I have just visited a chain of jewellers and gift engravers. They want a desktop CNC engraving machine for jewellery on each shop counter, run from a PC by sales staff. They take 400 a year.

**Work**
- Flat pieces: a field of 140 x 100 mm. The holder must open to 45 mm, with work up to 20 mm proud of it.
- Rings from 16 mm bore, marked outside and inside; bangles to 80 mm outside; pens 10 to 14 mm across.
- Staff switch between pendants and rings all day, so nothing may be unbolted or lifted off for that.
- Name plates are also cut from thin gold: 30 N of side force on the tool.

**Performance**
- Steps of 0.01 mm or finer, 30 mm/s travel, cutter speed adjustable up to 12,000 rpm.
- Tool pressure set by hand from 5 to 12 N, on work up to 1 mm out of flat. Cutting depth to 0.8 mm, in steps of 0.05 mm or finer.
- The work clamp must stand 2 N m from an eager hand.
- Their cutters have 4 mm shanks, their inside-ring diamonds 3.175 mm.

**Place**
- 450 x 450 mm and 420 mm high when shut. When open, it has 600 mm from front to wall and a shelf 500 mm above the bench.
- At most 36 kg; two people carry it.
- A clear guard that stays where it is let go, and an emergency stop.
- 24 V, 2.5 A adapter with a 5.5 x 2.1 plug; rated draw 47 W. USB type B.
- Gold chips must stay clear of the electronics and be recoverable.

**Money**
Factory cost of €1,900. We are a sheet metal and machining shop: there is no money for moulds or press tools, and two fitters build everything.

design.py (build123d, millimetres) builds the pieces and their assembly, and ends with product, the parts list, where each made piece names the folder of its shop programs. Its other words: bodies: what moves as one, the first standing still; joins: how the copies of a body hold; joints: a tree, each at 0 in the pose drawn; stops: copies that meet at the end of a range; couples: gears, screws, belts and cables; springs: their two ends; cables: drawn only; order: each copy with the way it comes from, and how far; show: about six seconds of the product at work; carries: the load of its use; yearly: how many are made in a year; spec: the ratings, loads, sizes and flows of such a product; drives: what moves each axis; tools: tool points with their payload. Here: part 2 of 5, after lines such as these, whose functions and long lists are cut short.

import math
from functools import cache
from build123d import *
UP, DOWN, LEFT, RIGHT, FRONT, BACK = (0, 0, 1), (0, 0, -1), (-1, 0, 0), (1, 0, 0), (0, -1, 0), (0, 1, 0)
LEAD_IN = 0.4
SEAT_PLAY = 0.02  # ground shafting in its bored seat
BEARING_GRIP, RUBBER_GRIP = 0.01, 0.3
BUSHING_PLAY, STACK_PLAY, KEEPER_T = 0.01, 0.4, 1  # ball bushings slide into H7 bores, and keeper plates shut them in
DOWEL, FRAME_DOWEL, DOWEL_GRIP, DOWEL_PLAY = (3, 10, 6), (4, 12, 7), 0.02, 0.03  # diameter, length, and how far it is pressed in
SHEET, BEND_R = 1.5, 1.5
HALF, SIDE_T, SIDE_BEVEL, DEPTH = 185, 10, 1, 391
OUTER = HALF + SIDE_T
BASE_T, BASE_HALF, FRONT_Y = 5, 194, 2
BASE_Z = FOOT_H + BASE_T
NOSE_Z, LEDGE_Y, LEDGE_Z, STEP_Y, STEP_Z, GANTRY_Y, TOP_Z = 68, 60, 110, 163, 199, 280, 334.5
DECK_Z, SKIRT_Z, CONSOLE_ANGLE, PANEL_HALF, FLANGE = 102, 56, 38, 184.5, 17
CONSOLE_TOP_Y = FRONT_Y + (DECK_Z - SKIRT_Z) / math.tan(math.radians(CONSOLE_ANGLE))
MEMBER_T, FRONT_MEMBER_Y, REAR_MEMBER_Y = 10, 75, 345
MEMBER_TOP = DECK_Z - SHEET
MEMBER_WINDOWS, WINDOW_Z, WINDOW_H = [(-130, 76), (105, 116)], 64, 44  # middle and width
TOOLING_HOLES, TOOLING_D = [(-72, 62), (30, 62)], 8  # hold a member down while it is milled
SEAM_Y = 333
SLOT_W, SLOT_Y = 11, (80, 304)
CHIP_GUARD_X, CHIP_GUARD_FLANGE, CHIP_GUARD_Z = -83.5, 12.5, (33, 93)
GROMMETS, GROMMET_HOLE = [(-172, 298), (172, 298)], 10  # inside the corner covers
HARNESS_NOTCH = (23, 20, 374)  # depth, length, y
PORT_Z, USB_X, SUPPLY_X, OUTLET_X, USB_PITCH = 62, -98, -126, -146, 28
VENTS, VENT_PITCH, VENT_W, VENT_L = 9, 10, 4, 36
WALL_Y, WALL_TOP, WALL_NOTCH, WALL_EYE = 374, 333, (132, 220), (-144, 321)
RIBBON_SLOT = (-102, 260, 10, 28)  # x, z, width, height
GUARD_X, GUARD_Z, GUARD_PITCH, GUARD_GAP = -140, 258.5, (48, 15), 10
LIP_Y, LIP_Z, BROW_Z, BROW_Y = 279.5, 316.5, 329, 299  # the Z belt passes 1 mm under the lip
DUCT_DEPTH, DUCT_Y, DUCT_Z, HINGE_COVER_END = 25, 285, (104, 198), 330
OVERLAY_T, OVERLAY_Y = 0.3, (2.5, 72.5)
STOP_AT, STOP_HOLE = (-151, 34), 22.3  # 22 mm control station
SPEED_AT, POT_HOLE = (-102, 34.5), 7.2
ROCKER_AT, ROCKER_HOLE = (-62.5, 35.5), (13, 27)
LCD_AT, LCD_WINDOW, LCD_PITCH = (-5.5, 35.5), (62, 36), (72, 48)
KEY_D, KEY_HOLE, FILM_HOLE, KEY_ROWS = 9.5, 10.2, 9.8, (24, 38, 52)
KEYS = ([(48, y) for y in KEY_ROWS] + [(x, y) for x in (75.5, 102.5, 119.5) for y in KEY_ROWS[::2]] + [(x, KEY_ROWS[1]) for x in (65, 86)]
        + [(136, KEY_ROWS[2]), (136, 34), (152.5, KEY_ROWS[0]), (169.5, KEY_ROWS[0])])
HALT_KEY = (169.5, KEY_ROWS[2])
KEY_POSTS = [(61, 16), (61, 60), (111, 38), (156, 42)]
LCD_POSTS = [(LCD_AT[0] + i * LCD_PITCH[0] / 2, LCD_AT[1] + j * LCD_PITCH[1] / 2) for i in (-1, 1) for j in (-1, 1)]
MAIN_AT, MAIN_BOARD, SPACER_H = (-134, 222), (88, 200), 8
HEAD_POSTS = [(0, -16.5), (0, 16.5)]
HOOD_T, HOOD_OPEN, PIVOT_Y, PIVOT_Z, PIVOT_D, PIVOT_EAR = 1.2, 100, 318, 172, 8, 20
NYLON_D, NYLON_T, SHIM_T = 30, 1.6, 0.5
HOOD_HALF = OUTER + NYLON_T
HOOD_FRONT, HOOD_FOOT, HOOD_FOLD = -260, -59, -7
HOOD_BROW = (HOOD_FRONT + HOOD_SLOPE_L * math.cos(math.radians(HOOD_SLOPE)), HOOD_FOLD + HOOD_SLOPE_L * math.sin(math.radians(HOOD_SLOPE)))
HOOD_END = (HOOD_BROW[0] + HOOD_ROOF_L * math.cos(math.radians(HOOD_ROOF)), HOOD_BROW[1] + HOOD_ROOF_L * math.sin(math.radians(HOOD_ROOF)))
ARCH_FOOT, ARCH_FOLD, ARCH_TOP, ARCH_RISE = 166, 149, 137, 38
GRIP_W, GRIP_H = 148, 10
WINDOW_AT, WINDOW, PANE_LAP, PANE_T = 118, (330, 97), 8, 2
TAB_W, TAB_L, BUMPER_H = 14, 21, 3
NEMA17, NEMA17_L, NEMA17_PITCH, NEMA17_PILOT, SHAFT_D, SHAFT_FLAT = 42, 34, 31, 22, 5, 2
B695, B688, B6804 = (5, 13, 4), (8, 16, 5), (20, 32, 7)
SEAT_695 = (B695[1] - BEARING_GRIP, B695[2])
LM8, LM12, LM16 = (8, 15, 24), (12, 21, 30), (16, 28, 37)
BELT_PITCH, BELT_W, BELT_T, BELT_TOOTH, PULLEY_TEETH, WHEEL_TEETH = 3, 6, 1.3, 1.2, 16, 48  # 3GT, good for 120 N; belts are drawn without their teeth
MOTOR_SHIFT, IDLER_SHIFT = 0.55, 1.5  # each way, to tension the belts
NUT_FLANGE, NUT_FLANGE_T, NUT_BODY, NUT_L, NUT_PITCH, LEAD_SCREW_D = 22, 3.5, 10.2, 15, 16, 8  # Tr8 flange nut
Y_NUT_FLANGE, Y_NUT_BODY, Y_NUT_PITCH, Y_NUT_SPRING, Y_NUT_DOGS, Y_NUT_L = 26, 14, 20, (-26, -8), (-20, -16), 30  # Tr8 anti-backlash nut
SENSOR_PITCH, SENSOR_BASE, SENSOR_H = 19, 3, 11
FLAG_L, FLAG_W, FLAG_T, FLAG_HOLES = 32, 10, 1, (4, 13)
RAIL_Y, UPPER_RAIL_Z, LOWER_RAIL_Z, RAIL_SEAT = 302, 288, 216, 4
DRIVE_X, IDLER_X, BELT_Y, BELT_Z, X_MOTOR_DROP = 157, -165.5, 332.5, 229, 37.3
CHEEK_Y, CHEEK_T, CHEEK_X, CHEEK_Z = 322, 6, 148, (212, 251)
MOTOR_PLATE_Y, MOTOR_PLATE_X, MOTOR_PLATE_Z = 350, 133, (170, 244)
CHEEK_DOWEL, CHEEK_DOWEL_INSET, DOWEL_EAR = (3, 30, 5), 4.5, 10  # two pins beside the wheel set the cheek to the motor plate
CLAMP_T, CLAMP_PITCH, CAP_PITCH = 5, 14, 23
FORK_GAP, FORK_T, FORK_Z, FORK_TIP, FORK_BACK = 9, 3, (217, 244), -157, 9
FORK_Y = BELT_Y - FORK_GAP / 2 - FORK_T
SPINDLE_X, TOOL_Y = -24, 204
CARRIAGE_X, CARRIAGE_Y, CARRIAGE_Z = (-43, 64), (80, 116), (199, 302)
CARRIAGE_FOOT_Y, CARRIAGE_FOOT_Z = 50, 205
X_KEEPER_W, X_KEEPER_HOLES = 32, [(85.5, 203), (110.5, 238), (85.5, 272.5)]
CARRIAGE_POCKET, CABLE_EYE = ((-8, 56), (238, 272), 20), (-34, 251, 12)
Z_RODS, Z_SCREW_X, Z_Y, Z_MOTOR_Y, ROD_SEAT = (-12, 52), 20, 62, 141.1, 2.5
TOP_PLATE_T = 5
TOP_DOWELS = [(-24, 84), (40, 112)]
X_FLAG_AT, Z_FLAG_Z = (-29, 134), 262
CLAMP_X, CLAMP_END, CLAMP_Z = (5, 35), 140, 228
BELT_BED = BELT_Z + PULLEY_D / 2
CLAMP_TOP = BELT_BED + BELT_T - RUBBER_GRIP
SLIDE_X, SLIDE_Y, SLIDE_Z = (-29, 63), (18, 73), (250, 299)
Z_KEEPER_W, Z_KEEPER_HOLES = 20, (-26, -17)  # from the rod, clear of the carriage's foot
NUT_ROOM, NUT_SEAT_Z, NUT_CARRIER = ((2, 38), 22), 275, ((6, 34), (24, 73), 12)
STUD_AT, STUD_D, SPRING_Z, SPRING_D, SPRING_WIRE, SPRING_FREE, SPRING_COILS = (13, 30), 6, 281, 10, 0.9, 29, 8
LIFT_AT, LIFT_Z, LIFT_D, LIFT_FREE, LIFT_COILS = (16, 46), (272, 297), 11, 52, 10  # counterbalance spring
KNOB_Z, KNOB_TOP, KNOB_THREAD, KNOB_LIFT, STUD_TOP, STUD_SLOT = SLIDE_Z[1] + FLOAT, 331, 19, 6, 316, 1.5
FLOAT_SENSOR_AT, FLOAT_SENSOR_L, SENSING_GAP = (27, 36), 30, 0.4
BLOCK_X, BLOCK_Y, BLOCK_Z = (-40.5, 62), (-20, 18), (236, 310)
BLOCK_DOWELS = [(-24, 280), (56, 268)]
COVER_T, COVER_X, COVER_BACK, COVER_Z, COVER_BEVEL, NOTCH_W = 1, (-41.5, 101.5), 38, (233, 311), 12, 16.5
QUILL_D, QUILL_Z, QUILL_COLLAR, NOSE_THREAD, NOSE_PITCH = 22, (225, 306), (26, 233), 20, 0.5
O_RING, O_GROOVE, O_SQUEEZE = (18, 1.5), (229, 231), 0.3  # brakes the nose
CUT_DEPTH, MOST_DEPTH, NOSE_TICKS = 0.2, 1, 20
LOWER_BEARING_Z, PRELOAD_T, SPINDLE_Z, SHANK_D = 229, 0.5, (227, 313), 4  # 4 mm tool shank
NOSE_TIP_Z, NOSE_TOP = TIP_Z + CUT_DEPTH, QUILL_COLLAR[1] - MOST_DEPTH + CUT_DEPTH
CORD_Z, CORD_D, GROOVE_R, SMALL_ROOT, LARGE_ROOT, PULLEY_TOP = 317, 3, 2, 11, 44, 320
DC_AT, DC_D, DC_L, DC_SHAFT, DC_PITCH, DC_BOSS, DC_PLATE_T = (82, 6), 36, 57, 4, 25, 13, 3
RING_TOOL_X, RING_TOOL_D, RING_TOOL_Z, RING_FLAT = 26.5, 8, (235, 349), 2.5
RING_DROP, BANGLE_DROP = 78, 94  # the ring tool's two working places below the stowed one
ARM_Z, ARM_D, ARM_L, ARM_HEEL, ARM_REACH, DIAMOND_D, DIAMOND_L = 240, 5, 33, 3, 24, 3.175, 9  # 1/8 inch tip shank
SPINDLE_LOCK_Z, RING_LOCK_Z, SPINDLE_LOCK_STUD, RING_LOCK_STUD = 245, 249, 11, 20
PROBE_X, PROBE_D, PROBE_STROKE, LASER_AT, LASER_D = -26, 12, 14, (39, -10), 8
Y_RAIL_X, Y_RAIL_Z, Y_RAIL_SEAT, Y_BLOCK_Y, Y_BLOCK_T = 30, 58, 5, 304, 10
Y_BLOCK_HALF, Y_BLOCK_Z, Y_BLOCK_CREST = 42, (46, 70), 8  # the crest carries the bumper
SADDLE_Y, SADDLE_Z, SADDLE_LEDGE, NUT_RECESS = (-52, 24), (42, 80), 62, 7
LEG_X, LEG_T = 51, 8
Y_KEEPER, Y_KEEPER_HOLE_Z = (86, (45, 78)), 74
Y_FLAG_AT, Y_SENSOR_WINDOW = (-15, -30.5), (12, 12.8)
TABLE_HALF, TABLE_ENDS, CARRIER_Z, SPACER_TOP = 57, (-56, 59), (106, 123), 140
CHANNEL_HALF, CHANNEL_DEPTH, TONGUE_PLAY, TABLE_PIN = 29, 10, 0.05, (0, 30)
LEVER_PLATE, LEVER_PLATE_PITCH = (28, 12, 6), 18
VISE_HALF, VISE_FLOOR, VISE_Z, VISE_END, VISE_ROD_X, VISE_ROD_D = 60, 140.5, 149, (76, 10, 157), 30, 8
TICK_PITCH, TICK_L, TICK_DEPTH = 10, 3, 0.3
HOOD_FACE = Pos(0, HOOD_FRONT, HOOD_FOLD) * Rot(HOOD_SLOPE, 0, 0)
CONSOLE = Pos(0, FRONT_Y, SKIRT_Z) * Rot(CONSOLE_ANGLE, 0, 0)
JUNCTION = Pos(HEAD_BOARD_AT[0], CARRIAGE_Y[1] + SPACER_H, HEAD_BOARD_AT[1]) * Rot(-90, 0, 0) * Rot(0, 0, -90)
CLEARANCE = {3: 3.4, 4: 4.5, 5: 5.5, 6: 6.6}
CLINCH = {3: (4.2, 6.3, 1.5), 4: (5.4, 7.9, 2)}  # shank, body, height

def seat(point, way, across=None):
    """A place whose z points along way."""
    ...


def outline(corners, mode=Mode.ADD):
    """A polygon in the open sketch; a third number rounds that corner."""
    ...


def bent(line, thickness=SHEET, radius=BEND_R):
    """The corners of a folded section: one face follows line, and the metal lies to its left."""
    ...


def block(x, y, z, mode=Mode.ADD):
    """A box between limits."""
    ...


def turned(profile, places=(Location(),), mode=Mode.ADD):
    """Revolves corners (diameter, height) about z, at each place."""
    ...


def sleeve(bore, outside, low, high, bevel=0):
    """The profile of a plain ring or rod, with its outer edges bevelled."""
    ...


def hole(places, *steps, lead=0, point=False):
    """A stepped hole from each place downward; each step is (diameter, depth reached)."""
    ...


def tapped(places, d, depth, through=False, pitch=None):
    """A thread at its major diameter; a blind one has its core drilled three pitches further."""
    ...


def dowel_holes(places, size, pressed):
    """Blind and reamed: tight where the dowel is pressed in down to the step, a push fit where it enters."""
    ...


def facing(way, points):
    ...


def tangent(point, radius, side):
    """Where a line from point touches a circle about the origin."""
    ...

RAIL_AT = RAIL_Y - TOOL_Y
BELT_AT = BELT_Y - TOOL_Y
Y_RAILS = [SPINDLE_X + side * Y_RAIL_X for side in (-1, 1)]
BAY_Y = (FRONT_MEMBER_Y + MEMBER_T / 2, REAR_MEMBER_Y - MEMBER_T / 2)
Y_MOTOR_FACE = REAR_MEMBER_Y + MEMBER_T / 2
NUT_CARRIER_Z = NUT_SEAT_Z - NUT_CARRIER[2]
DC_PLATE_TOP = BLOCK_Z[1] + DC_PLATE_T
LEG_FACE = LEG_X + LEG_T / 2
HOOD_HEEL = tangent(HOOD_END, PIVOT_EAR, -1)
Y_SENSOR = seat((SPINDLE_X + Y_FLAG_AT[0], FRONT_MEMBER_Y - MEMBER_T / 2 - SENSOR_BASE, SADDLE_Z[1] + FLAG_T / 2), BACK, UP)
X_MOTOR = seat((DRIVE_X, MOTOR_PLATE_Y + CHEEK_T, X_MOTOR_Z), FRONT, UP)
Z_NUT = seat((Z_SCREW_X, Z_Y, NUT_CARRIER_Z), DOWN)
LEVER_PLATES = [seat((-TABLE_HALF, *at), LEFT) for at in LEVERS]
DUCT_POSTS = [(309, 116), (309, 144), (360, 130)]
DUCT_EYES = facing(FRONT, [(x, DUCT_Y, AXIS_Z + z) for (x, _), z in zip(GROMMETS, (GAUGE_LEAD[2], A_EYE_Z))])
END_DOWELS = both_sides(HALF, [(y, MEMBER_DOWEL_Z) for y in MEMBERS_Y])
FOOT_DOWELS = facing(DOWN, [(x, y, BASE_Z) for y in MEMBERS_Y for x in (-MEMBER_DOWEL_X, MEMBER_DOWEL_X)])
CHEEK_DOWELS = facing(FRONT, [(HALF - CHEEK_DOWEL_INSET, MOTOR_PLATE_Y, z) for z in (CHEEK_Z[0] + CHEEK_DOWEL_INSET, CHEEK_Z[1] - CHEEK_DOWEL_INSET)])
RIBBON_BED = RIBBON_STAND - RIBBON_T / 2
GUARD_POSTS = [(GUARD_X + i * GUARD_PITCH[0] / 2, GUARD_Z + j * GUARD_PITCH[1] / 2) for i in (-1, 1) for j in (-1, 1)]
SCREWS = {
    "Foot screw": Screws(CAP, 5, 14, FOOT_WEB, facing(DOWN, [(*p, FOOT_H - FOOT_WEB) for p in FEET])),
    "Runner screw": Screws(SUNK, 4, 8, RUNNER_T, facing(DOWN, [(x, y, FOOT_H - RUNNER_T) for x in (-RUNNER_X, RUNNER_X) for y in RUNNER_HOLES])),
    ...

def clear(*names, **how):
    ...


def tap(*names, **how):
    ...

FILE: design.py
def cross_member(y):
    """Carries the Y rails and the deck; its milled ends and underside are dowelled to the side plates and the base"""
    inward = 1 if y == FRONT_MEMBER_Y else -1
    face = y + inward * MEMBER_T / 2
    with BuildPart() as member:
        with BuildSketch(Plane.XZ.offset(-y)):
            with Locations((0, (BASE_Z + MEMBER_TOP) / 2)):
                Rectangle(2 * HALF, MEMBER_TOP - BASE_Z)
            for x, width in MEMBER_WINDOWS:
                with Locations((x, WINDOW_Z)):
                    RectangleRounded(width, WINDOW_H, 8, mode=Mode.SUBTRACT)
            with Locations(TOOLING_HOLES):
                Circle(TOOLING_D / 2, mode=Mode.SUBTRACT)
            if inward > 0:
                with Locations((Y_SENSOR.position.X, Y_SENSOR.position.Z)):
                    RectangleRounded(*Y_SENSOR_WINDOW, 2.5, mode=Mode.SUBTRACT)  # the home sensor's fork lies in here, out of the chips
        extrude(amount=MEMBER_T / 2, both=True)
        hole(facing((0, inward, 0), [(x, face, Y_RAIL_Z) for x in Y_RAILS]), (LM12[0] + SEAT_PLAY, Y_RAIL_SEAT), lead=LEAD_IN)
        middle = [seat((SPINDLE_X, face, Y_RAIL_Z), (0, inward, 0))]
        if inward > 0:
            hole(middle + [seat((SPINDLE_X, face - MEMBER_T, Y_RAIL_Z), FRONT)], (SEAT_695[0], MEMBER_T), lead=LEAD_IN)  # a flanged bearing from each side
            tap("Y sensor screw", through=MEMBER_T)
        else:
            hole(middle, (NEMA17_PILOT + 0.1, MEMBER_T))  # NEMA 17 face
            clear("Y motor screw")
        clear("Y rail screw")
        dowel_holes(END_DOWELS + FOOT_DOWELS, FRAME_DOWEL, pressed=True)
        tap("Chip guard screw", through=MEMBER_T)
        tap("Member foot screw", "Member end screw", "Deck screw", "Rear deck screw")
    return member.part


def make_front_member():
    return cross_member(FRONT_MEMBER_Y)


def make_rear_member():
    return cross_member(REAR_MEMBER_Y)


def make_chip_guard():
    """Walls the main board off from the chips that fall through the deck's slots"""
    edge = CHIP_GUARD_X - CHIP_GUARD_FLANGE
    with BuildPart() as guard:
        with BuildSketch(Plane.XY.offset(BASE_Z)):
            outline(bent([(edge, BAY_Y[0]), (CHIP_GUARD_X, BAY_Y[0]), (CHIP_GUARD_X, BAY_Y[1]), (edge, BAY_Y[1])]))
        extrude(amount=MEMBER_TOP - BASE_Z - 0.5)
        clear("Chip guard screw")
    return guard.part


def console_openings(rocker=ROCKER_HOLE, key=KEY_HOLE):
    with Locations(STOP_AT):
        Circle(STOP_HOLE / 2)
    with Locations(SPEED_AT):
        Circle(POT_HOLE / 2)
    with Locations(ROCKER_AT):
        Rectangle(*rocker)
    with Locations(LCD_AT):
        RectangleRounded(*LCD_WINDOW, 1)
    with Locations(*KEYS, HALT_KEY):
        Circle(key / 2)


SKIRT_NUTS = [s * Pos(0, 0, -BASE_T - SHEET) * Rot(180, 0, 0) for s in SCREWS["Skirt screw"].seats]
WALL_NUTS = [s * Pos(0, 0, -SIDE_T - SHEET) * Rot(180, 0, 0) for s in SCREWS["Wall screw"].seats]
SENSOR_NUTS = [s * Pos(0, 0, -SENSOR_BASE - SHEET) * Rot(180, 0, 0) for s in SCREWS["X sensor screw"].seats]
CLAMP_NUTS = [s * Pos(0, 0, -RIBBON_BED - SHEET) * Rot(180, 0, 0) for s in SCREWS["Wall clamp screw"].seats]


def make_deck():
    """Skirt, sloped console and deck in one folded sheet."""
    with BuildPart() as deck:
        with BuildSketch(Plane.YZ):
            outline(bent([(Y_MOTOR_FACE, DECK_Z), (CONSOLE_TOP_Y, DECK_Z), (FRONT_Y, SKIRT_Z), (FRONT_Y, BASE_Z), (FRONT_Y + FLANGE, BASE_Z)]))
        extrude(amount=PANEL_HALF, both=True)
        with BuildSketch(Plane.XY.offset(DECK_Z)):
            with Locations([(SPINDLE_X + side * LEG_X, sum(SLOT_Y) / 2) for side in (-1, 1)]):
                RectangleRounded(SLOT_W, SLOT_Y[1] - SLOT_Y[0], 2)
            with Locations(GROMMETS):
                Circle(GROMMET_HOLE / 2)
        extrude(amount=-SHEET, mode=Mode.SUBTRACT)
        with BuildSketch(Plane(CONSOLE)):
            console_openings()
            with Locations(KEY_POSTS + LCD_POSTS):
                Circle(CLINCH[3][0] / 2)
        extrude(amount=-SHEET, mode=Mode.SUBTRACT)
        clear("Deck screw", "Rear deck screw")
        hole(SKIRT_NUTS, (CLINCH[3][0], SHEET))
    return deck.part


def make_overlay():
    with BuildPart() as overlay:
        with BuildSketch():
            with Locations((0, sum(OVERLAY_Y) / 2)):
                RectangleRounded(2 * PANEL_HALF - 1, OVERLAY_Y[1] - OVERLAY_Y[0], 1.5)
        extrude(amount=OVERLAY_T)
        with BuildSketch():
            console_openings([size + 1.5 for size in ROCKER_HOLE], FILM_HOLE)
        extrude(amount=OVERLAY_T, mode=Mode.SUBTRACT)
    return overlay.part


def make_rear_panel():
    with BuildPart() as panel:
        with BuildSketch(Plane.YZ):
            outline(bent([(DEPTH - FLANGE, BASE_Z), (DEPTH, BASE_Z), (DEPTH, DECK_Z + SHEET), (SEAM_Y, DECK_Z + SHEET)]))
        extrude(amount=PANEL_HALF, both=True)
        with BuildSketch(Plane.XZ.offset(-DEPTH)):  # ports and vents
            with Locations((USB_X, PORT_Z)):
                RectangleRounded(13, 12, 1)  # USB type B
            with Locations((SUPPLY_X, PORT_Z), (OUTLET_X, PORT_Z)):
                Circle(4.1)
            with Locations((MEMBER_WINDOWS[1][0], PORT_Z)), GridLocations(VENT_PITCH, 0, VENTS, 1):
                SlotOverall(VENT_L, VENT_W, rotation=90)
        extrude(amount=SHEET, mode=Mode.SUBTRACT)
        with BuildSketch(Plane.XY.offset(DECK_Z)):
            with Locations((-PANEL_HALF, HARNESS_NOTCH[2])):
                RectangleRounded(2 * HARNESS_NOTCH[0], HARNESS_NOTCH[1], 3)
        extrude(amount=SHEET, mode=Mode.SUBTRACT)
        clear("Rear deck screw", "USB screw")
        hole(SKIRT_NUTS, (CLINCH[3][0], SHEET))
    return panel.part


def make_gantry_wall():
    with BuildPart() as wall:
        with BuildSketch(Plane.XY.offset(STEP_Z)):
            outline(bent([(-HALF, DEPTH), (-HALF, WALL_Y), (HALF, WALL_Y), (HALF, DEPTH)]))
        extrude(amount=WALL_TOP - STEP_Z)
        with BuildSketch(Plane.XZ.offset(-WALL_Y)):
            outline([(WALL_NOTCH[0], STEP_Z), (HALF, STEP_Z), (HALF, WALL_NOTCH[1]), (*WALL_NOTCH, 3)])  # room for the X motor
            with Locations(RIBBON_SLOT[:2]):
                RectangleRounded(*RIBBON_SLOT[2:], 3)
            with Locations(WALL_EYE):
                Circle(GROMMET_HOLE / 2)  # lamp and sensor leads
            with Locations(GUARD_POSTS):
                Circle(CLINCH[3][0] / 2)
        extrude(amount=WALL_Y - DEPTH, mode=Mode.SUBTRACT)
        hole(WALL_NUTS, (CLINCH[4][0], SHEET))
        hole(SENSOR_NUTS + CLAMP_NUTS, (CLINCH[3][0], SHEET))
    return wall.part


def make_harness_guard():
    """Keeps the leads against the back of the gantry wall"""
    with BuildPart() as guard:
        with BuildSketch():
            RectangleRounded(GUARD_PITCH[0] + 10, GUARD_PITCH[1] + 10, 3)
            with GridLocations(*GUARD_PITCH, 2, 2):
                Circle(CLEARANCE[3] / 2, mode=Mode.SUBTRACT)
        extrude(amount=SHEET)
    return guard.part


def make_top_cover():
    top = TOP_Z + SHEET
    with BuildPart() as cover:
        with BuildSketch(Plane.YZ):
            outline(bent([(DEPTH + SHEET, top), (BROW_Y, top), (LIP_Y, BROW_Z), (LIP_Y, LIP_Z)]))
        extrude(amount=OUTER, both=True)
        brow = Pos(0, LIP_Y, BROW_Z) * Rot(math.degrees(math.atan2(top - BROW_Z, BROW_Y - LIP_Y)), 0, 0)
        with Locations(brow), Locations((-OUTER, -5, 0), (OUTER, -5, 0)):
            Box(2 * (OUTER - PANEL_HALF), 20, 40, mode=Mode.SUBTRACT)  # the lip drops between the side plates
        fillet(cover.edges().filter_by(Axis.Y).group_by(Axis.Z)[0], 4)
        clear("Top cover screw")
    return cover.part


def make_back_cover():
    with BuildPart() as cover:
        with BuildSketch(Plane.XZ.offset(-DEPTH)):
            with Locations((0, (STEP_Z + TOP_Z) / 2)):
                RectangleRounded(2 * OUTER, TOP_Z - STEP_Z - 1, 2)
        extrude(amount=-SHEET)
        clear("Back cover screw")
    return cover.part


def corner_cover(side, end, posts):
    """A channel that stands against a side plate and hides the hood's pivot nut and the leads."""
    wall, face = side * HALF, side * (HALF - DUCT_DEPTH)
    with BuildPart() as cover:
        with BuildSketch(Plane.XY.offset(DUCT_Z[0])):
            outline(bent([(wall, end), (face, end), (face, DUCT_Y), (wall, DUCT_Y)][::side]))
        extrude(amount=DUCT_Z[1] - DUCT_Z[0])
        hole(facing((-side, 0, 0), [(face, *p) for p in posts]), (CLINCH[3][0], SHEET))
        hole(DUCT_EYES, (GROMMET_HOLE, SHEET))
    return cover.part


def make_cable_duct():
    return corner_cover(-1, DEPTH, DUCT_POSTS)


def make_hinge_cover():
    return corner_cover(1, HINGE_COVER_END, DUCT_POSTS[:2])


# ---- Hood

def make_hood_skin():
    with BuildPart() as skin:
        with BuildSketch(Plane.YZ):
            outline(bent([HOOD_END, HOOD_BROW, (HOOD_FRONT, HOOD_FOLD), (HOOD_FRONT, HOOD_FOOT)], HOOD_T, HOOD_T))
        extrude(amount=HOOD_HALF, both=True)
        with BuildSketch(Plane.XZ.offset(-HOOD_FRONT + 1)):
            half = [(ARCH_FOOT + 12, HOOD_FOOT - 1), (ARCH_FOOT + 12, HOOD_FOOT), (ARCH_FOOT, HOOD_FOOT, 10), (ARCH_FOLD, HOOD_FOLD - 3), (ARCH_FOLD, HOOD_FOLD + 3)]
            outline(half + [(-c[0], *c[1:]) for c in half[::-1]])
        extrude(amount=-6, mode=Mode.SUBTRACT)
        with BuildSketch(Plane(HOOD_FACE)):
            half = [(ARCH_FOLD, 0), (ARCH_FOLD, 5), (ARCH_TOP, ARCH_RISE, 10)]
            outline(half + [(-c[0], *c[1:]) for c in half[::-1]])
            with Locations((0, WINDOW_AT)):
                RectangleRounded(*WINDOW, 5)
        extrude(amount=-2 * HOOD_T, mode=Mode.SUBTRACT)
        with BuildSketch(Plane(HOOD_FACE * Location(Plane.YZ))):  # lip for the fingers
            fold = ARCH_RISE - HOOD_T - 0.5
            outline(bent([(ARCH_RISE + 2, 0), (fold, 0), (fold, GRIP_H)], HOOD_T, HOOD_T))
        extrude(amount=GRIP_W / 2, both=True)
    return skin.part


def hood_side(side):
    low = HOOD_FOOT + 2 * HOOD_T
    knee = (HOOD_FRONT + TAB_L + 12, low)
    with BuildPart() as panel:
        with BuildSketch(Plane.YZ.offset(side * HOOD_HALF)):
            outline([(HOOD_FRONT, low), knee, tangent(knee, PIVOT_EAR, 1), HOOD_HEEL, HOOD_END, (*HOOD_BROW, 2 * HOOD_T), (HOOD_FRONT, HOOD_FOLD, 2 * HOOD_T)])
            Circle(PIVOT_EAR)
            Circle(PIVOT_D / 2 + 0.15, mode=Mode.SUBTRACT)
        extrude(amount=side * HOOD_T)
        edge = side * (HOOD_HALF + HOOD_T)
        with BuildSketch(Plane.XZ.offset(-HOOD_FRONT - 2)):  # tab for the bumper
            outline(bent([(edge - side * TAB_W, HOOD_FOOT), (edge, HOOD_FOOT), (edge, low + 1)][::side], HOOD_T, HOOD_T))
        extrude(amount=-TAB_L)
    return panel.part


def make_left_hood_side():
    return hood_side(-1)


def make_right_hood_side():
    return hood_side(1)


def make_window():
    with BuildPart() as pane:
        with BuildSketch():
            RectangleRounded(WINDOW[0] + 2 * PANE_LAP, WINDOW[1] + 2 * PANE_LAP, 3)
        extrude(amount=PANE_T)
    return pane.part


PIVOT_SHOULDER, PIVOT_STUD, PIVOT_HEAD, PIVOT_SLOT = NYLON_T + HOOD_T + SHIM_T, 25, 1.6, 0.8


def make_hood_pivot():
    """Slides in the side plate. Its lock nut and disc springs draw the hood onto the nylon washer: 2 N m a side, against the hood's 2.6 in all."""
    top = PIVOT_SHOULDER + PIVOT_HEAD
    with BuildPart() as pin:
        turned([(0, -PIVOT_STUD), (PIVOT_D - 1.6, -PIVOT_STUD), (PIVOT_D, 0.8 - PIVOT_STUD), (PIVOT_D, PIVOT_SHOULDER), (16, PIVOT_SHOULDER), (16, top - 0.4), (15.2, top), (0, top)])
        block((-9, 9), (-0.75, 0.75), (top - PIVOT_SLOT, top), Mode.SUBTRACT)
    return pin.part


# ---- X axis

def make_idler_fork():
    """The idler's bolt slides in its slots to tension the X belt, and draws the two thin cheeks onto the race."""
    low, high = FORK_Z
    with BuildPart() as fork:
        with BuildSketch(Plane.XZ.offset(-FORK_Y)):
            outline([(-HALF, low), (FORK_TIP, low, 3), (FORK_TIP, high - 8, 3), (FORK_TIP - 10, high, 3), (-HALF, high)])
            with Locations((IDLER_X, BELT_Z)):
                SlotCenterToCenter(2 * IDLER_SHIFT, CLEARANCE[5], mode=Mode.SUBTRACT)
        extrude(amount=-2 * FORK_T - FORK_GAP)
        block((FORK_BACK - HALF, FORK_TIP), (BELT_Y - FORK_GAP / 2, BELT_Y + FORK_GAP / 2), FORK_Z, Mode.SUBTRACT)
        tap("Fork screw", through=FORK_BACK)
    return fork.part


def make_drive_cheek():
    with BuildPart() as cheek:
        with BuildSketch(Plane.XZ.offset(-CHEEK_Y)):
            outline([(CHEEK_X, CHEEK_Z[0], 4), (HALF, CHEEK_Z[0]), (HALF, CHEEK_Z[1]), (CHEEK_X, CHEEK_Z[1], 4)])
        extrude(amount=-CHEEK_T)
        hole([seat((DRIVE_X, CHEEK_Y, BELT_Z), FRONT)], (SEAT_695[0], CHEEK_T), lead=LEAD_IN)
        d, length, pressed = CHEEK_DOWEL
        gap = MOTOR_PLATE_Y - CHEEK_Y - CHEEK_T
        reach = length - pressed - gap + 0.5
        hole([p * Pos(0, 0, gap) * Rot(180, 0, 0) for p in CHEEK_DOWELS], (d + DOWEL_PLAY, reach), (d - 0.2, reach + 0.5), point=True)
        tap("Bearing cap screw", through=CHEEK_T)
        tap("Cheek screw")
    return cheek.part


def make_bearing_cap():
    with BuildPart() as cap:
        with BuildSketch():
            SlotOverall(CAP_PITCH + 10, 17, rotation=90)
            Circle(5, mode=Mode.SUBTRACT)
            with GridLocations(0, CAP_PITCH, 1, 2):
                Circle(CLEARANCE[3] / 2, mode=Mode.SUBTRACT)
        extrude(amount=SHEET)
    return cap.part


def make_x_motor_plate():
    with BuildPart() as plate:
        with BuildSketch(Plane.XZ.offset(-MOTOR_PLATE_Y)):
            low, high = MOTOR_PLATE_Z
            ear = [(HALF, CHEEK_Z[1]), (HALF - DOWEL_EAR, CHEEK_Z[1], 4), (HALF - DOWEL_EAR - CHEEK_Z[1] + high, high, 6)]
            outline([(MOTOR_PLATE_X, low, 4), (HALF, low), *ear, (CHEEK_X, high, 4), (MOTOR_PLATE_X, BELT_Z - 10, 4)])
        extrude(amount=-CHEEK_T)
        hole([seat((DRIVE_X, MOTOR_PLATE_Y, BELT_Z), FRONT)], SEAT_695, (10, CHEEK_T), lead=LEAD_IN)
        hole([X_MOTOR * Pos(0, 0, CHEEK_T)], (NEMA17_PILOT + 2 * MOTOR_SHIFT, CHEEK_T))  # NEMA 17 face
        hole(CHEEK_DOWELS, (CHEEK_DOWEL[0] - DOWEL_GRIP, CHEEK_T))
        clear("X motor screw", shift=MOTOR_SHIFT)
        tap("Motor plate screw")
    return plate.part


COUNTERSHAFT_L = MOTOR_PLATE_Y + B695[2] - CHEEK_Y


def make_countershaft():
    with BuildPart() as shaft:
        turned(sleeve(0, SHAFT_D, 0, COUNTERSHAFT_L, 0.4))
        block((SHAFT_FLAT, SHAFT_D), (-SHAFT_D, SHAFT_D), (7, COUNTERSHAFT_L - 7), Mode.SUBTRACT)
    return shaft.part


# ---- Head

def make_x_carriage():
    (left, right), (front, back), (low, high) = CARRIAGE_X, CARRIAGE_Y, CARRIAGE_Z
    with BuildPart() as carriage:
        with BuildSketch(Plane.YZ.offset(left)):
            outline([(CARRIAGE_FOOT_Y, low), (back, low), (back, high), (front, high), (front, CARRIAGE_FOOT_Z), (CARRIAGE_FOOT_Y, CARRIAGE_FOOT_Z)])
        extrude(amount=right - left)
        for z, bushing in ((UPPER_RAIL_Z, LM12), (LOWER_RAIL_Z, LM16)):
            hole([seat((left, RAIL_AT, z), LEFT), seat((right, RAIL_AT, z), RIGHT)], (bushing[1] + BUSHING_PLAY, right - left), lead=LEAD_IN)
        x, z, depth = CARRIAGE_POCKET
        with BuildSketch(Plane.XZ.offset(-front)):
            with Locations((sum(x) / 2, sum(z) / 2)):
                RectangleRounded(x[1] - x[0], z[1] - z[0], 8)
        extrude(amount=-depth, mode=Mode.SUBTRACT)
        hole([seat((CABLE_EYE[0], front, CABLE_EYE[1]), FRONT)], (CABLE_EYE[2], back - front), lead=LEAD_IN)
        foot = CARRIAGE_FOOT_Z - low
        hole([Pos(x, Z_Y, CARRIAGE_FOOT_Z) for x in Z_RODS], (LM8[0] + SEAT_PLAY, foot), lead=LEAD_IN)
        hole([Pos(Z_SCREW_X, Z_Y, CARRIAGE_FOOT_Z)], (SEAT_695[0], foot), lead=LEAD_IN)
        dowel_holes([Pos(*p, high) for p in TOP_DOWELS], DOWEL, pressed=True)
        tap("Top plate screw", "Z sensor screw", "Belt anchor screw", "X keeper screw", "Head clamp screw")
        tapped([JUNCTION * Pos(*p, -SPACER_H) for p in HEAD_POSTS], 3, 6)
    return carriage.part


def make_x_keeper():
    with BuildPart() as keeper:
        with BuildSketch(Plane.YZ):
            with Locations((RAIL_AT, sum(CARRIAGE_Z) / 2)):
                RectangleRounded(X_KEEPER_W, CARRIAGE_Z[1] - CARRIAGE_Z[0], 2)
            for z, bushing in ((UPPER_RAIL_Z, LM12), (LOWER_RAIL_Z, LM16)):
                with Locations((RAIL_AT, z)):
                    Circle(bushing[0] / 2 + 1, mode=Mode.SUBTRACT)
            with Locations(X_KEEPER_HOLES):
                Circle(CLEARANCE[3] / 2, mode=Mode.SUBTRACT)
        extrude(amount=KEEPER_T)
    return keeper.part


SLEEVE_WALL, SLEEVE_PLAY = 2, 1


def bushing_sleeve(bushing, limits):
    """Keeps two bushings at the ends of their bore"""
    d = bushing[1] - SLEEVE_PLAY
    with BuildPart() as tube:
        turned(sleeve(d - 2 * SLEEVE_WALL, d, 0, limits[1] - limits[0] - 2 * bushing[2] - STACK_PLAY))
    return tube.part


def make_upper_sleeve():
    return bushing_sleeve(LM12, CARRIAGE_X)


def make_lower_sleeve():
    return bushing_sleeve(LM16, CARRIAGE_X)


def make_top_plate():
    left, right, half = CARRIAGE_X[0] + 6, CARRIAGE_X[1], NEMA17 / 2 + 1
    ear = X_FLAG_AT[1] + 18
    with BuildPart() as plate:
        with BuildSketch(Plane.XY.offset(CARRIAGE_Z[1])):
            outline([(Z_RODS[0] - 10, CARRIAGE_FOOT_Y, 4), (right, CARRIAGE_FOOT_Y, 4), (right, CARRIAGE_Y[1] + 2, 4), (Z_SCREW_X + half, CARRIAGE_Y[1] + 2, 6),
                     (Z_SCREW_X + half, Z_MOTOR_Y + half, 4), (Z_SCREW_X - half, Z_MOTOR_Y + half, 4), (Z_SCREW_X - half, ear, 6), (left, ear, 4), (left, Z_Y + 6, 4)])
        extrude(amount=TOP_PLATE_T)
        under = CARRIAGE_Z[1]
        hole(facing(DOWN, [(x, Z_Y, under) for x in Z_RODS]), (LM8[0] + SEAT_PLAY, ROD_SEAT), lead=LEAD_IN)
        hole([seat((Z_SCREW_X, Z_Y, under), DOWN)], SEAT_695, (10, TOP_PLATE_T), lead=LEAD_IN)
        hole([seat((Z_SCREW_X, Z_MOTOR_Y, under), DOWN)], (NEMA17_PILOT + 2 * MOTOR_SHIFT, TOP_PLATE_T), lead=LEAD_IN)  # NEMA 17 face
        hole(facing(DOWN, [(*p, under) for p in TOP_DOWELS]), (DOWEL[0] + DOWEL_PLAY, TOP_PLATE_T))
        clear("Top plate screw", "Z rod screw")
        clear("Z motor screw", shift=MOTOR_SHIFT)
        tap("X flag screw", through=TOP_PLATE_T)
    return plate.part


def make_flag():
    with BuildPart() as flag:
        with BuildSketch():
            with Locations((FLAG_L / 2, 0)):
                RectangleRounded(FLAG_L, FLAG_W, 1)
            with Locations([(x, 0) for x in FLAG_HOLES]):
                Circle(CLEARANCE[3] / 2, mode=Mode.SUBTRACT)
        extrude(amount=FLAG_T)
    return flag.part


BELT_GROOVES = range(CLAMP_X[0] + BELT_PITCH, CLAMP_X[1], BELT_PITCH)


def make_belt_anchor():
    """The clamp squeezes the belt's back by 0.3 and wedges its teeth, 1.8 wide, into grooves of 1.5"""
    with BuildPart() as anchor:
        block(CLAMP_X, (CARRIAGE_Y[1], CLAMP_END), (CLAMP_Z, CLAMP_TOP))
        block(CLAMP_X, (BELT_AT - BELT_W / 2 - 0.3, BELT_AT + BELT_W / 2 + 0.3), (BELT_BED, CLAMP_TOP), Mode.SUBTRACT)
        with BuildSketch(Plane.XY.offset(BELT_BED - BELT_TOOTH)):
            with Locations([(x, BELT_AT) for x in BELT_GROOVES]):
                SlotCenterToCenter(BELT_W + 1, 1.5, rotation=90)
        extrude(amount=BELT_TOOTH + BELT_T, mode=Mode.SUBTRACT)
        clear("Belt anchor screw", "Belt clamp screw")
    return anchor.part


def make_belt_clamp():
    with BuildPart() as clamp:
        with BuildSketch():
            RectangleRounded(CLAMP_X[1] - CLAMP_X[0], 23, 2)
        extrude(amount=CLAMP_T)
        tapped([Pos(0, side * CLAMP_PITCH / 2, CLAMP_T) for side in (-1, 1)], 3, CLAMP_T, True)
    return clamp.part


def make_z_slide():
    """Runs on the Z rods and rests on the nut carrier, from which the work can lift it"""
    (left, right), (front, back), (low, high) = SLIDE_X, SLIDE_Y, SLIDE_Z
    with BuildPart() as slide:
        with BuildSketch(Plane.XY.offset(low)):
            outline([(left, front), (right, front), (right, back, 4), (left, back)])
        extrude(amount=high - low)
        block((left, left + 6.5), (back - 5, back), SLIDE_Z, Mode.SUBTRACT)  # passes the home sensor
        (near, far), start = NUT_ROOM
        with BuildSketch(Plane.XY.offset(low)):
            outline([(near, start, 6.5), (far, start, 6.5), (far, back), (near, back)])
        extrude(amount=NUT_SEAT_Z - low, mode=Mode.SUBTRACT)
        hole(facing(DOWN, [(x, Z_Y, low) for x in Z_RODS]), (LM8[1] + BUSHING_PLAY, 2 * LM8[2]), (LM8[0] + 4, high - low), lead=LEAD_IN)
        hole([seat((*LIFT_AT, NUT_SEAT_Z), DOWN)], (LIFT_D + 1, LIFT_Z[1] - NUT_SEAT_Z))
        roof = high - NUT_SEAT_Z
        hole([Pos(Z_SCREW_X, Z_Y, high)], (LEAD_SCREW_D + 4, roof))
        hole([Pos(*STUD_AT, high)], (SPRING_D + 1, high - SPRING_Z), (STUD_D + 0.4, roof), lead=LEAD_IN)
        hole([Pos(*FLOAT_SENSOR_AT, high)], (CLEARANCE[5], roof - 10), (5, roof))
        dowel_holes(facing(FRONT, [(x, front, z) for x, z in BLOCK_DOWELS]), DOWEL, pressed=True)
        tap("Tool block screw", "Z flag screw", "Z keeper screw")
    return slide.part


def make_z_keeper():
    with BuildPart() as keeper:
        with BuildSketch():
            front, back = Z_KEEPER_HOLES[0] - 4.5, Z_KEEPER_W / 2
            with Locations((0, (front + back) / 2)):
                RectangleRounded(Z_KEEPER_W, back - front, 4)
            Circle(LM8[0] / 2 + 1, mode=Mode.SUBTRACT)
            with Locations([(0, y) for y in Z_KEEPER_HOLES]):
                Circle(CLEARANCE[3] / 2, mode=Mode.SUBTRACT)
        extrude(amount=KEEPER_T)
    return keeper.part


def make_nut_carrier():
    """Of steel, because it is the float sensor's target"""
    x, y, height = NUT_CARRIER
    with BuildPart() as carrier:
        with BuildSketch(Plane.XY.offset(NUT_CARRIER_Z)):
            with Locations((sum(x) / 2, sum(y) / 2)):
                RectangleRounded(x[1] - x[0], y[1] - y[0], 5)
        extrude(amount=height)
        hole([Z_NUT], (NUT_BODY + 0.1, height), lead=LEAD_IN)
        hole([Pos(*LIFT_AT, NUT_SEAT_Z)], (LIFT_D + 1, NUT_SEAT_Z - LIFT_Z[0]))
        tap("Z nut screw", through=height)
        tapped([Pos(*STUD_AT, NUT_SEAT_Z)], 4, height, True)
    return carrier.part


def make_pressure_stud():
    top = STUD_TOP - NUT_SEAT_Z
    with BuildPart() as stud:  # M4 foot, M6 for the knob
        turned([(0, -9), (3, -9), (4, -8.5), (4, -1.5), (3, -1.5), (3, 0), (STUD_D, 0), (STUD_D, top - 0.6), (STUD_D - 1.2, top), (0, top)])
        block((-STUD_D, STUD_D), (-0.5, 0.5), (top - STUD_SLOT, top), Mode.SUBTRACT)
    return stud.part


def make_pressure_knob():
    """Sets the tool's pressure from 4 to 14 N, and each mm of float adds 1.7; screwed right down onto the slide it locks the float for milling."""
    top = KNOB_TOP - KNOB_Z
    with BuildPart() as knob:
        turned([(0, 0), (14, 0), (14, 3), (9, 3), (9, top - 11), (11, top - 10), (11, top - 0.5), (10, top), (0, top)])
        tapped([Rot(180, 0, 0)], STUD_D, KNOB_THREAD)
    return knob.part


def make_pressure_spring():
    with BuildPart() as spring:
        turned(sleeve(SPRING_D - 2 * SPRING_WIRE, SPRING_D, 0, KNOB_Z - SPRING_Z))
    return spring.part


def make_lift_spring():
    """A counterbalance: it carries 17 of the floating slide's 20 N, and never lifts it off the nut carrier"""
    with BuildPart() as spring:
        turned(sleeve(LIFT_D - 2 * SPRING_WIRE, LIFT_D, 0, LIFT_Z[1] - LIFT_Z[0]))
    return spring.part


ARM_SLOT = (RING_TOOL_X, RING_TOOL_X + ARM_L - ARM_HEEL - 1), ARM_D + 1, ARM_Z + ARM_D / 2 + 0.5  # ends, width, roof


def make_tool_block():
    (low, high), front = BLOCK_Z, BLOCK_Y[0]
    with BuildPart() as body:
        with BuildSketch(Plane.XY.offset(low)):
            outline([(BLOCK_X[0], front, 2), (BLOCK_X[1], front, 2), (BLOCK_X[1], BLOCK_Y[1]), (BLOCK_X[0], BLOCK_Y[1])])
        extrude(amount=high - low)
        for x, y, d in ((0, 0, QUILL_D), (RING_TOOL_X, 0, RING_TOOL_D + 0.03), (*LASER_AT, LASER_D + 0.1)):
            hole([seat((x, y, low), DOWN)], (d, high - low), lead=LEAD_IN)
        hole([Pos(PROBE_X, 0, high)], (PROBE_D + 0.1, high - low), lead=LEAD_IN)
        block((LASER_AT[0] - 3, LASER_AT[0] + 3), (LASER_AT[1], BLOCK_Y[1]), (high - 5, high), Mode.SUBTRACT)  # way for the laser's lead
        (start, end), width, roof = ARM_SLOT
        with BuildSketch(Plane.XY.offset(low)):  # the ring tool's arm is stowed in here, its tip no lower than the cover
            with Locations(((start + end) / 2, 0)):
                SlotCenterToCenter(end - start, width)
        extrude(amount=roof - low, mode=Mode.SUBTRACT)
        for x, z in ((0, SPINDLE_LOCK_Z), (RING_TOOL_X, RING_LOCK_Z)):
            tapped([seat((x, front, z), FRONT)], 4, -front, True)
        tapped([seat((LASER_AT[0], front, SCREWS["Laser screw"].seats[0].position.Z), FRONT)], 3, LASER_AT[1] - front, True)
        tapped([seat((BLOCK_X[0], 0, SCREWS["Probe screw"].seats[0].position.Z), LEFT)], 3, PROBE_X - BLOCK_X[0], True)
        dowel_holes(facing(BACK, [(x, BLOCK_Y[1], z) for x, z in BLOCK_DOWELS]), DOWEL, pressed=False)
        clear("Tool block screw", sunk=6)
        tap("Motor mount screw", "Head cover screw", "Lead clip screw")
    return body.part


def make_head_cover():
    front = BLOCK_Y[0] - COVER_T
    with BuildPart() as cover:
        with BuildSketch(Plane.XY.offset(COVER_Z[0])):
            outline(bent([(COVER_X[0], BLOCK_Y[1]), (COVER_X[0], front), (COVER_X[1] - COVER_BEVEL, front), (COVER_X[1], front + COVER_BEVEL), (COVER_X[1], COVER_BACK)],
                         COVER_T, COVER_T))
        extrude(amount=COVER_Z[1] - COVER_Z[0])
        with BuildSketch(Plane.XZ.offset(-front)):
            for x, z in ((0, SPINDLE_LOCK_Z), (RING_TOOL_X, RING_LOCK_Z)):
                with Locations((x, z - 10)):
                    SlotCenterToCenter(20, NOTCH_W, rotation=90)
        extrude(amount=-COVER_T, mode=Mode.SUBTRACT)
        clear("Head cover screw")
    return cover.part


TICK_W, TICK_H = 1, 2
TICK_R = QUILL_COLLAR[0] / 2 + TICK_W / 2 - TICK_DEPTH


def rim_points(z, count):
    """Evenly round a rim of the collar's size; the first faces the front."""
    return [(TICK_R * math.sin(2 * math.pi * n / count), -TICK_R * math.cos(2 * math.pi * n / count), z) for n in range(count)]


def rim_ticks(z, count):
    with Locations(rim_points(z, count)):
        Cylinder(TICK_W / 2, TICK_H, align=(Align.CENTER, Align.CENTER, Align.MIN), mode=Mode.SUBTRACT)

def make_quill():
    """The spindle's housing: the lower bearing is pressed in, the upper one slides on its wave washer; M20 x 0.5 and an index for the nose."""
    (low, high), (collar, under) = QUILL_Z, QUILL_COLLAR
    lower_seat, upper_seat, d, tight = LOWER_BEARING_Z + B688[2], high - B688[2] - PRELOAD_T, QUILL_D - 0.03, B688[1] - BEARING_GRIP
    with BuildPart() as quill:
        turned([(tight, low + LEAD_IN), (tight + 2 * LEAD_IN, low), (NOSE_THREAD - 0.8, low), (NOSE_THREAD, low + 0.4), (NOSE_THREAD, O_GROOVE[0]), (O_RING[0], O_GROOVE[0]),
                (O_RING[0], O_GROOVE[1]), (NOSE_THREAD, O_GROOVE[1]), (NOSE_THREAD, under), (collar, under), (collar, BLOCK_Z[0]), (d, BLOCK_Z[0]), (d, high - 1), (d - 2, high),
                (B688[1] + 2 * LEAD_IN, high), (B688[1], high - LEAD_IN), (B688[1], upper_seat), (13, upper_seat), (13, lower_seat), (tight, lower_seat)])
        rim_ticks(under, 1)
    return quill.part


CLIP_GROOVE, CLIP_T = (7.6, 0.9), 0.8  # DIN 471 for an 8 mm shaft
SHANK_GUIDE, SHANK_WAY, PULLEY_FLAT_L = 36, 5.2, 3.2


def make_spindle_shaft():
    (low, high), d = SPINDLE_Z, B688[0]
    groove = LOWER_BEARING_Z - CLIP_GROOVE[1]
    with BuildPart() as shaft:
        turned([(SHANK_D + 0.02, low), (d - 0.6, low), (d, low + 0.3), (d, groove), (CLIP_GROOVE[0], groove), (CLIP_GROOVE[0], LOWER_BEARING_Z), (d, LOWER_BEARING_Z),
                (d, high - 0.3), (d - 0.6, high), (SHANK_D + 0.02, high)])
        hole([Pos(0, 0, high)], (SHANK_WAY, high - low - SHANK_GUIDE), point=True)
        middle = SCREWS["Spindle pulley screw"].seats[0].position.Z  # the set screw lies between the flat's two shoulders, which take the cutter's thrust
        block((d / 2 - 0.4, d), (-d, d), (middle - PULLEY_FLAT_L / 2, middle + PULLEY_FLAT_L / 2), Mode.SUBTRACT)
    return shaft.part


def belt_groove(root):
    with Locations((0, 0, CORD_Z)):
        Torus(root / 2 + GROOVE_R, GROOVE_R, mode=Mode.SUBTRACT)


def make_spindle_pulley():
    low, step, rim = QUILL_Z[1], SPINDLE_Z[1] + 0.5, SMALL_ROOT + 2 * GROOVE_R - 1
    with BuildPart() as pulley:
        turned([(B688[0] + 0.02, low), (10.4, low), (10.4, low + 1), (rim, low + 1), (rim, PULLEY_TOP), (6, PULLEY_TOP), (6, step), (B688[0] + 0.02, step)])
        belt_groove(SMALL_ROOT)
        tapped([seat((rim / 2, 0, SCREWS["Spindle pulley screw"].seats[0].position.Z), RIGHT)], 3, rim / 2, True)
    return pulley.part


def make_motor_pulley():
    low, rim, top = DC_PLATE_TOP + 1, LARGE_ROOT + 2 * GROOVE_R - 1, PULLEY_TOP + 7
    with BuildPart() as pulley:
        turned([(DC_SHAFT + 0.02, low), (rim, low), (rim, PULLEY_TOP), (14, PULLEY_TOP), (14, top - 0.5), (13, top), (DC_SHAFT + 0.02, top)])
        belt_groove(LARGE_ROOT)
        tapped([seat((7, 0, SCREWS["Motor pulley screw"].seats[0].position.Z), RIGHT)], 3, 7, True)
    return pulley.part


def make_cutter_knob():
    """Top-loading adapter: holds a 4 mm shank and screws into the pulley, M6 x 0.5 left-hand, so that cutting tightens it."""
    top = PULLEY_TOP + 5
    with BuildPart() as knob:
        turned([(SHANK_D + 0.02, PULLEY_TOP - 6), (5.2, PULLEY_TOP - 6), (6, PULLEY_TOP - 5.6), (6, PULLEY_TOP - 1.1), (5.2, PULLEY_TOP - 1.1), (5.2, PULLEY_TOP),
                (11, PULLEY_TOP), (11, top - 0.4), (10.2, top), (SHANK_D + 0.02, top)])
        tapped([seat((5.5, 0, SCREWS["Cutter screw"].seats[0].position.Z), RIGHT)], 3, 5.5, True)
    return knob.part


NOSE_BORE, NOSE_STEM, CHIP_ROOM, CHIP_WINDOW = O_RING[0] + 2 * (O_RING[1] - O_SQUEEZE), 16, 7, 6.5
NOSE_THREAD_Z, NOSE_FLOOR, CHIP_FLOOR = (QUILL_Z[0] - 1.5, O_GROOVE[0] - 0.5), QUILL_Z[0] - 2.5, NOSE_TIP_Z + 3.5


def make_depth_nose():
    """A micrometer on the quill, 0.025 of depth a tick; the O-ring keeps the setting, and the chips leave by the windows."""
    collar, under, cone, core = QUILL_COLLAR[0], NOSE_FLOOR - 1.5, NOSE_TIP_Z + 5, NOSE_THREAD - NOSE_PITCH
    low, high = NOSE_THREAD_Z
    with BuildPart() as nose:
        turned([(SHANK_D + 0.3, NOSE_TIP_Z), (6, NOSE_TIP_Z), (NOSE_STEM, cone), (NOSE_STEM, under), (collar - 1, under), (collar, under + 0.5), (collar, NOSE_TOP),
                (NOSE_BORE + 2 * LEAD_IN, NOSE_TOP), (NOSE_BORE, NOSE_TOP - LEAD_IN), (NOSE_BORE, high), (NOSE_THREAD, high), (NOSE_THREAD, low), (core, low), (core, NOSE_FLOOR),
                (SHANK_D + 0.3, NOSE_FLOOR)])
        hole([Pos(0, 0, NOSE_FLOOR)], (CHIP_ROOM, NOSE_FLOOR - CHIP_FLOOR), point=True)
        hole([seat((NOSE_STEM / 2, 0, cone + CHIP_WINDOW / 2 + 0.5), RIGHT)], (CHIP_WINDOW, NOSE_STEM))
        rim_ticks(NOSE_TOP - TICK_H, NOSE_TICKS)
    return nose.part


def make_motor_mount():
    with BuildPart() as mount:
        with BuildSketch(Plane.XY.offset(BLOCK_Z[1])):
            with Locations((73, DC_AT[1])):
                RectangleRounded(54, DC_D + 2, 8)
        extrude(amount=DC_PLATE_T)
        hole([Pos(*DC_AT, DC_PLATE_TOP)], (DC_BOSS + 0.2, DC_PLATE_T))
        clear("Motor mount screw", "Spindle motor screw")
    return mount.part


LOCK_TIP, LOCK_CONE = 3, 0.5
RING_DIMPLE = (0, -RING_FLAT, RING_LOCK_Z + RING_DROP)


def make_ring_tool_bar():
    """The lock knob bears on the flat, whose ends stop the bar stowed and for bangles; for rings its cone draws the bar into the dimple."""
    low, high = RING_TOOL_Z
    with BuildPart() as bar:
        turned(sleeve(0, RING_TOOL_D, low, high, 0.5))
        block((-RING_TOOL_D, RING_TOOL_D), (-RING_TOOL_D, -RING_FLAT), (RING_LOCK_Z - LOCK_TIP / 2, RING_LOCK_Z + BANGLE_DROP + LOCK_TIP / 2), Mode.SUBTRACT)
        turned([(0, 0), (LOCK_TIP, 0), (0, -LOCK_TIP / 2)], [seat(RING_DIMPLE, FRONT)], Mode.SUBTRACT)
        hole([seat((RING_TOOL_D / 2, 0, ARM_Z), RIGHT)], (ARM_D - 0.03, RING_TOOL_D))
    return bar.part


def make_ring_tool_arm():
    reach = ARM_HEEL + ARM_REACH
    with BuildPart() as arm:
        turned(sleeve(0, ARM_D, 0, ARM_L, 0.3))
        hole([seat((ARM_D / 2, 0, reach), RIGHT)], (3.2, ARM_D))
        tapped([Pos(0, 0, ARM_L)], 3, ARM_L - reach, True)
    return arm.part


def lock_knob(stud):
    with BuildPart() as knob:  # M4 with a dog point
        turned([(0, 0), (LOCK_TIP - 2 * LOCK_CONE, 0), (LOCK_TIP, LOCK_CONE), (LOCK_TIP, 2), (4, 2.5), (4, stud), (13, stud), (13, stud + 7), (11, stud + 8), (0, stud + 8)])
    return knob.part


def make_spindle_lock():
    return lock_knob(SPINDLE_LOCK_STUD)


def make_ring_lock():
    return lock_knob(RING_LOCK_STUD)


# ---- Y axis and table

def make_y_bearing_block():
    """Steadies the screw's far end. It sits on the two rails, which hold it in line with the front bearings and the saddle"""
    (low, high), top = Y_BLOCK_Z, SADDLE_Z[1]
    with BuildPart() as body:
        with BuildSketch(Plane.XZ.offset(-Y_BLOCK_Y)):
            half = [(Y_BLOCK_HALF, low, 5), (Y_BLOCK_HALF, high, 5), (Y_BLOCK_CREST + top - high, high, 6), (Y_BLOCK_CREST, top, 5)]
            outline([(SPINDLE_X + c[0], *c[1:]) for c in half] + [(SPINDLE_X - c[0], *c[1:]) for c in half[::-1]])
        extrude(amount=-Y_BLOCK_T)
        hole([seat((SPINDLE_X, Y_BLOCK_Y, Y_RAIL_Z), FRONT)], SEAT_695, (10, Y_BLOCK_T), lead=LEAD_IN)
        hole(facing(FRONT, [(x, Y_BLOCK_Y, Y_RAIL_Z) for x in Y_RAILS]), (LM12[0] + DOWEL_PLAY, Y_BLOCK_T), lead=LEAD_IN)
        tap("Y block screw", through=high - Y_RAIL_Z)
    return body.part


def make_saddle():
    (front, back), (low, high), neck = SADDLE_Y, SADDLE_Z, LEG_X - LEG_T / 2
    with BuildPart() as saddle:
        with BuildSketch(Plane.XZ.offset(-front)):
            half = [(LEG_FACE, low), (LEG_FACE, SADDLE_LEDGE), (neck, SADDLE_LEDGE), (neck, high)]
            outline(half + [(-x, z) for x, z in half[::-1]])
        extrude(amount=front - back)
        for x in (-Y_RAIL_X, Y_RAIL_X):
            hole([seat((x, front, Y_RAIL_Z), FRONT), seat((x, back, Y_RAIL_Z), BACK)], (LM12[1] + BUSHING_PLAY, back - front), lead=LEAD_IN)
        hole([seat((0, back, Y_RAIL_Z), BACK)], (Y_NUT_FLANGE + 1, NUT_RECESS), (Y_NUT_BODY + 0.5, back - front), lead=LEAD_IN)
        tap("Y nut screw", "Leg screw", "Y flag screw", "Y keeper screw")
    return saddle.part


def make_saddle_sleeve():
    return bushing_sleeve(LM12, SADDLE_Y)


def make_y_keeper():
    width, (low, high) = Y_KEEPER
    with BuildPart() as keeper:
        with BuildSketch(Plane.XZ):
            with Locations((0, (low + high) / 2)):
                RectangleRounded(width, high - low, 2)
            with Locations((0, (low + Y_RAIL_Z) / 2)):
                SlotCenterToCenter(Y_RAIL_Z - low, Y_NUT_FLANGE + 1, rotation=90, mode=Mode.SUBTRACT)
            for z, d in ((Y_RAIL_Z, LM12[0] + 2), (Y_KEEPER_HOLE_Z, CLEARANCE[3])):
                with Locations((-Y_RAIL_X, z), (Y_RAIL_X, z)):
                    Circle(d / 2, mode=Mode.SUBTRACT)
        extrude(amount=KEEPER_T)
    return keeper.part


def make_leg():
    with BuildPart() as leg:
        block((-LEG_T / 2, LEG_T / 2), SADDLE_Y, (SADDLE_LEDGE, CARRIER_Z[0]))
        clear("Leg screw", frame=Pos(-LEG_X, 0))
        tap("Carrier screw", frame=Pos(-LEG_X, 0))
    return leg.part


def channel_top(top, lever):
    """The channel that takes the tongue of the next piece, the way for the lever that clamps it, and the threads for the lever's plate."""
    block((-CHANNEL_HALF, CHANNEL_HALF), TABLE_ENDS, (top - CHANNEL_DEPTH, top), Mode.SUBTRACT)
    hole([LEVER_PLATES[lever]], (CLEARANCE[5], TABLE_HALF - CHANNEL_HALF))
    tapped([s * Pos(0, 0, -LEVER_PLATE[2]) for s in SCREWS["Lever plate screw"].seats[2 * lever:2 * lever + 2]], 4, 12)


def make_carrier():
    with BuildPart() as carrier:
        block((-TABLE_HALF, TABLE_HALF), TABLE_ENDS, CARRIER_Z)
        fillet(carrier.edges().filter_by(Axis.Z), 2)
        channel_top(CARRIER_Z[1], 0)
        hole([Pos(*TABLE_PIN, CARRIER_Z[1] - CHANNEL_DEPTH)], (5.98, CARRIER_Z[1] - CHANNEL_DEPTH - CARRIER_Z[0]), lead=LEAD_IN)
        clear("Carrier screw", sunk=5)
    return carrier.part


def make_spacer():
    low, tongue = CARRIER_Z[1] - CHANNEL_DEPTH + 0.5, CHANNEL_HALF - TONGUE_PLAY
    with BuildPart() as spacer:
        block((-TABLE_HALF, TABLE_HALF), TABLE_ENDS, (CARRIER_Z[1], SPACER_TOP))
        fillet(spacer.edges().filter_by(Axis.Z), 2)
        block((-tongue, tongue), TABLE_ENDS, (low, CARRIER_Z[1]))
        channel_top(SPACER_TOP, 1)
        floor = SPACER_TOP - CHANNEL_DEPTH
        hole([seat((*TABLE_PIN, low), DOWN)], (6.1, floor - low), lead=LEAD_IN)
        hole([Pos(TABLE_PIN[0], -TABLE_PIN[1], floor)], (5.98, floor - low), lead=LEAD_IN)
    return spacer.part


def make_lever_plate():
    with BuildPart() as plate:
        Box(*LEVER_PLATE, align=(Align.CENTER, Align.CENTER, Align.MIN))
        clear("Lever plate screw", frame=LEVER_PLATES[0].inverse())
        tapped([Pos(0, 0, LEVER_PLATE[2])], 5, LEVER_PLATE[2], True)
    return plate.part


def make_vise_base():
    low, tongue = SPACER_TOP - CHANNEL_DEPTH, CHANNEL_HALF - TONGUE_PLAY
    with BuildPart() as base:
        block((-tongue, tongue), (-VISE_HALF, VISE_HALF), (low, VISE_FLOOR))
        hole(facing(DOWN, [(TABLE_PIN[0], side * TABLE_PIN[1], low) for side in (-1, 1)]), (6.1, VISE_FLOOR - low), lead=LEAD_IN)
        tap("Vise end screw", through=VISE_FLOOR - low)
    return base.part
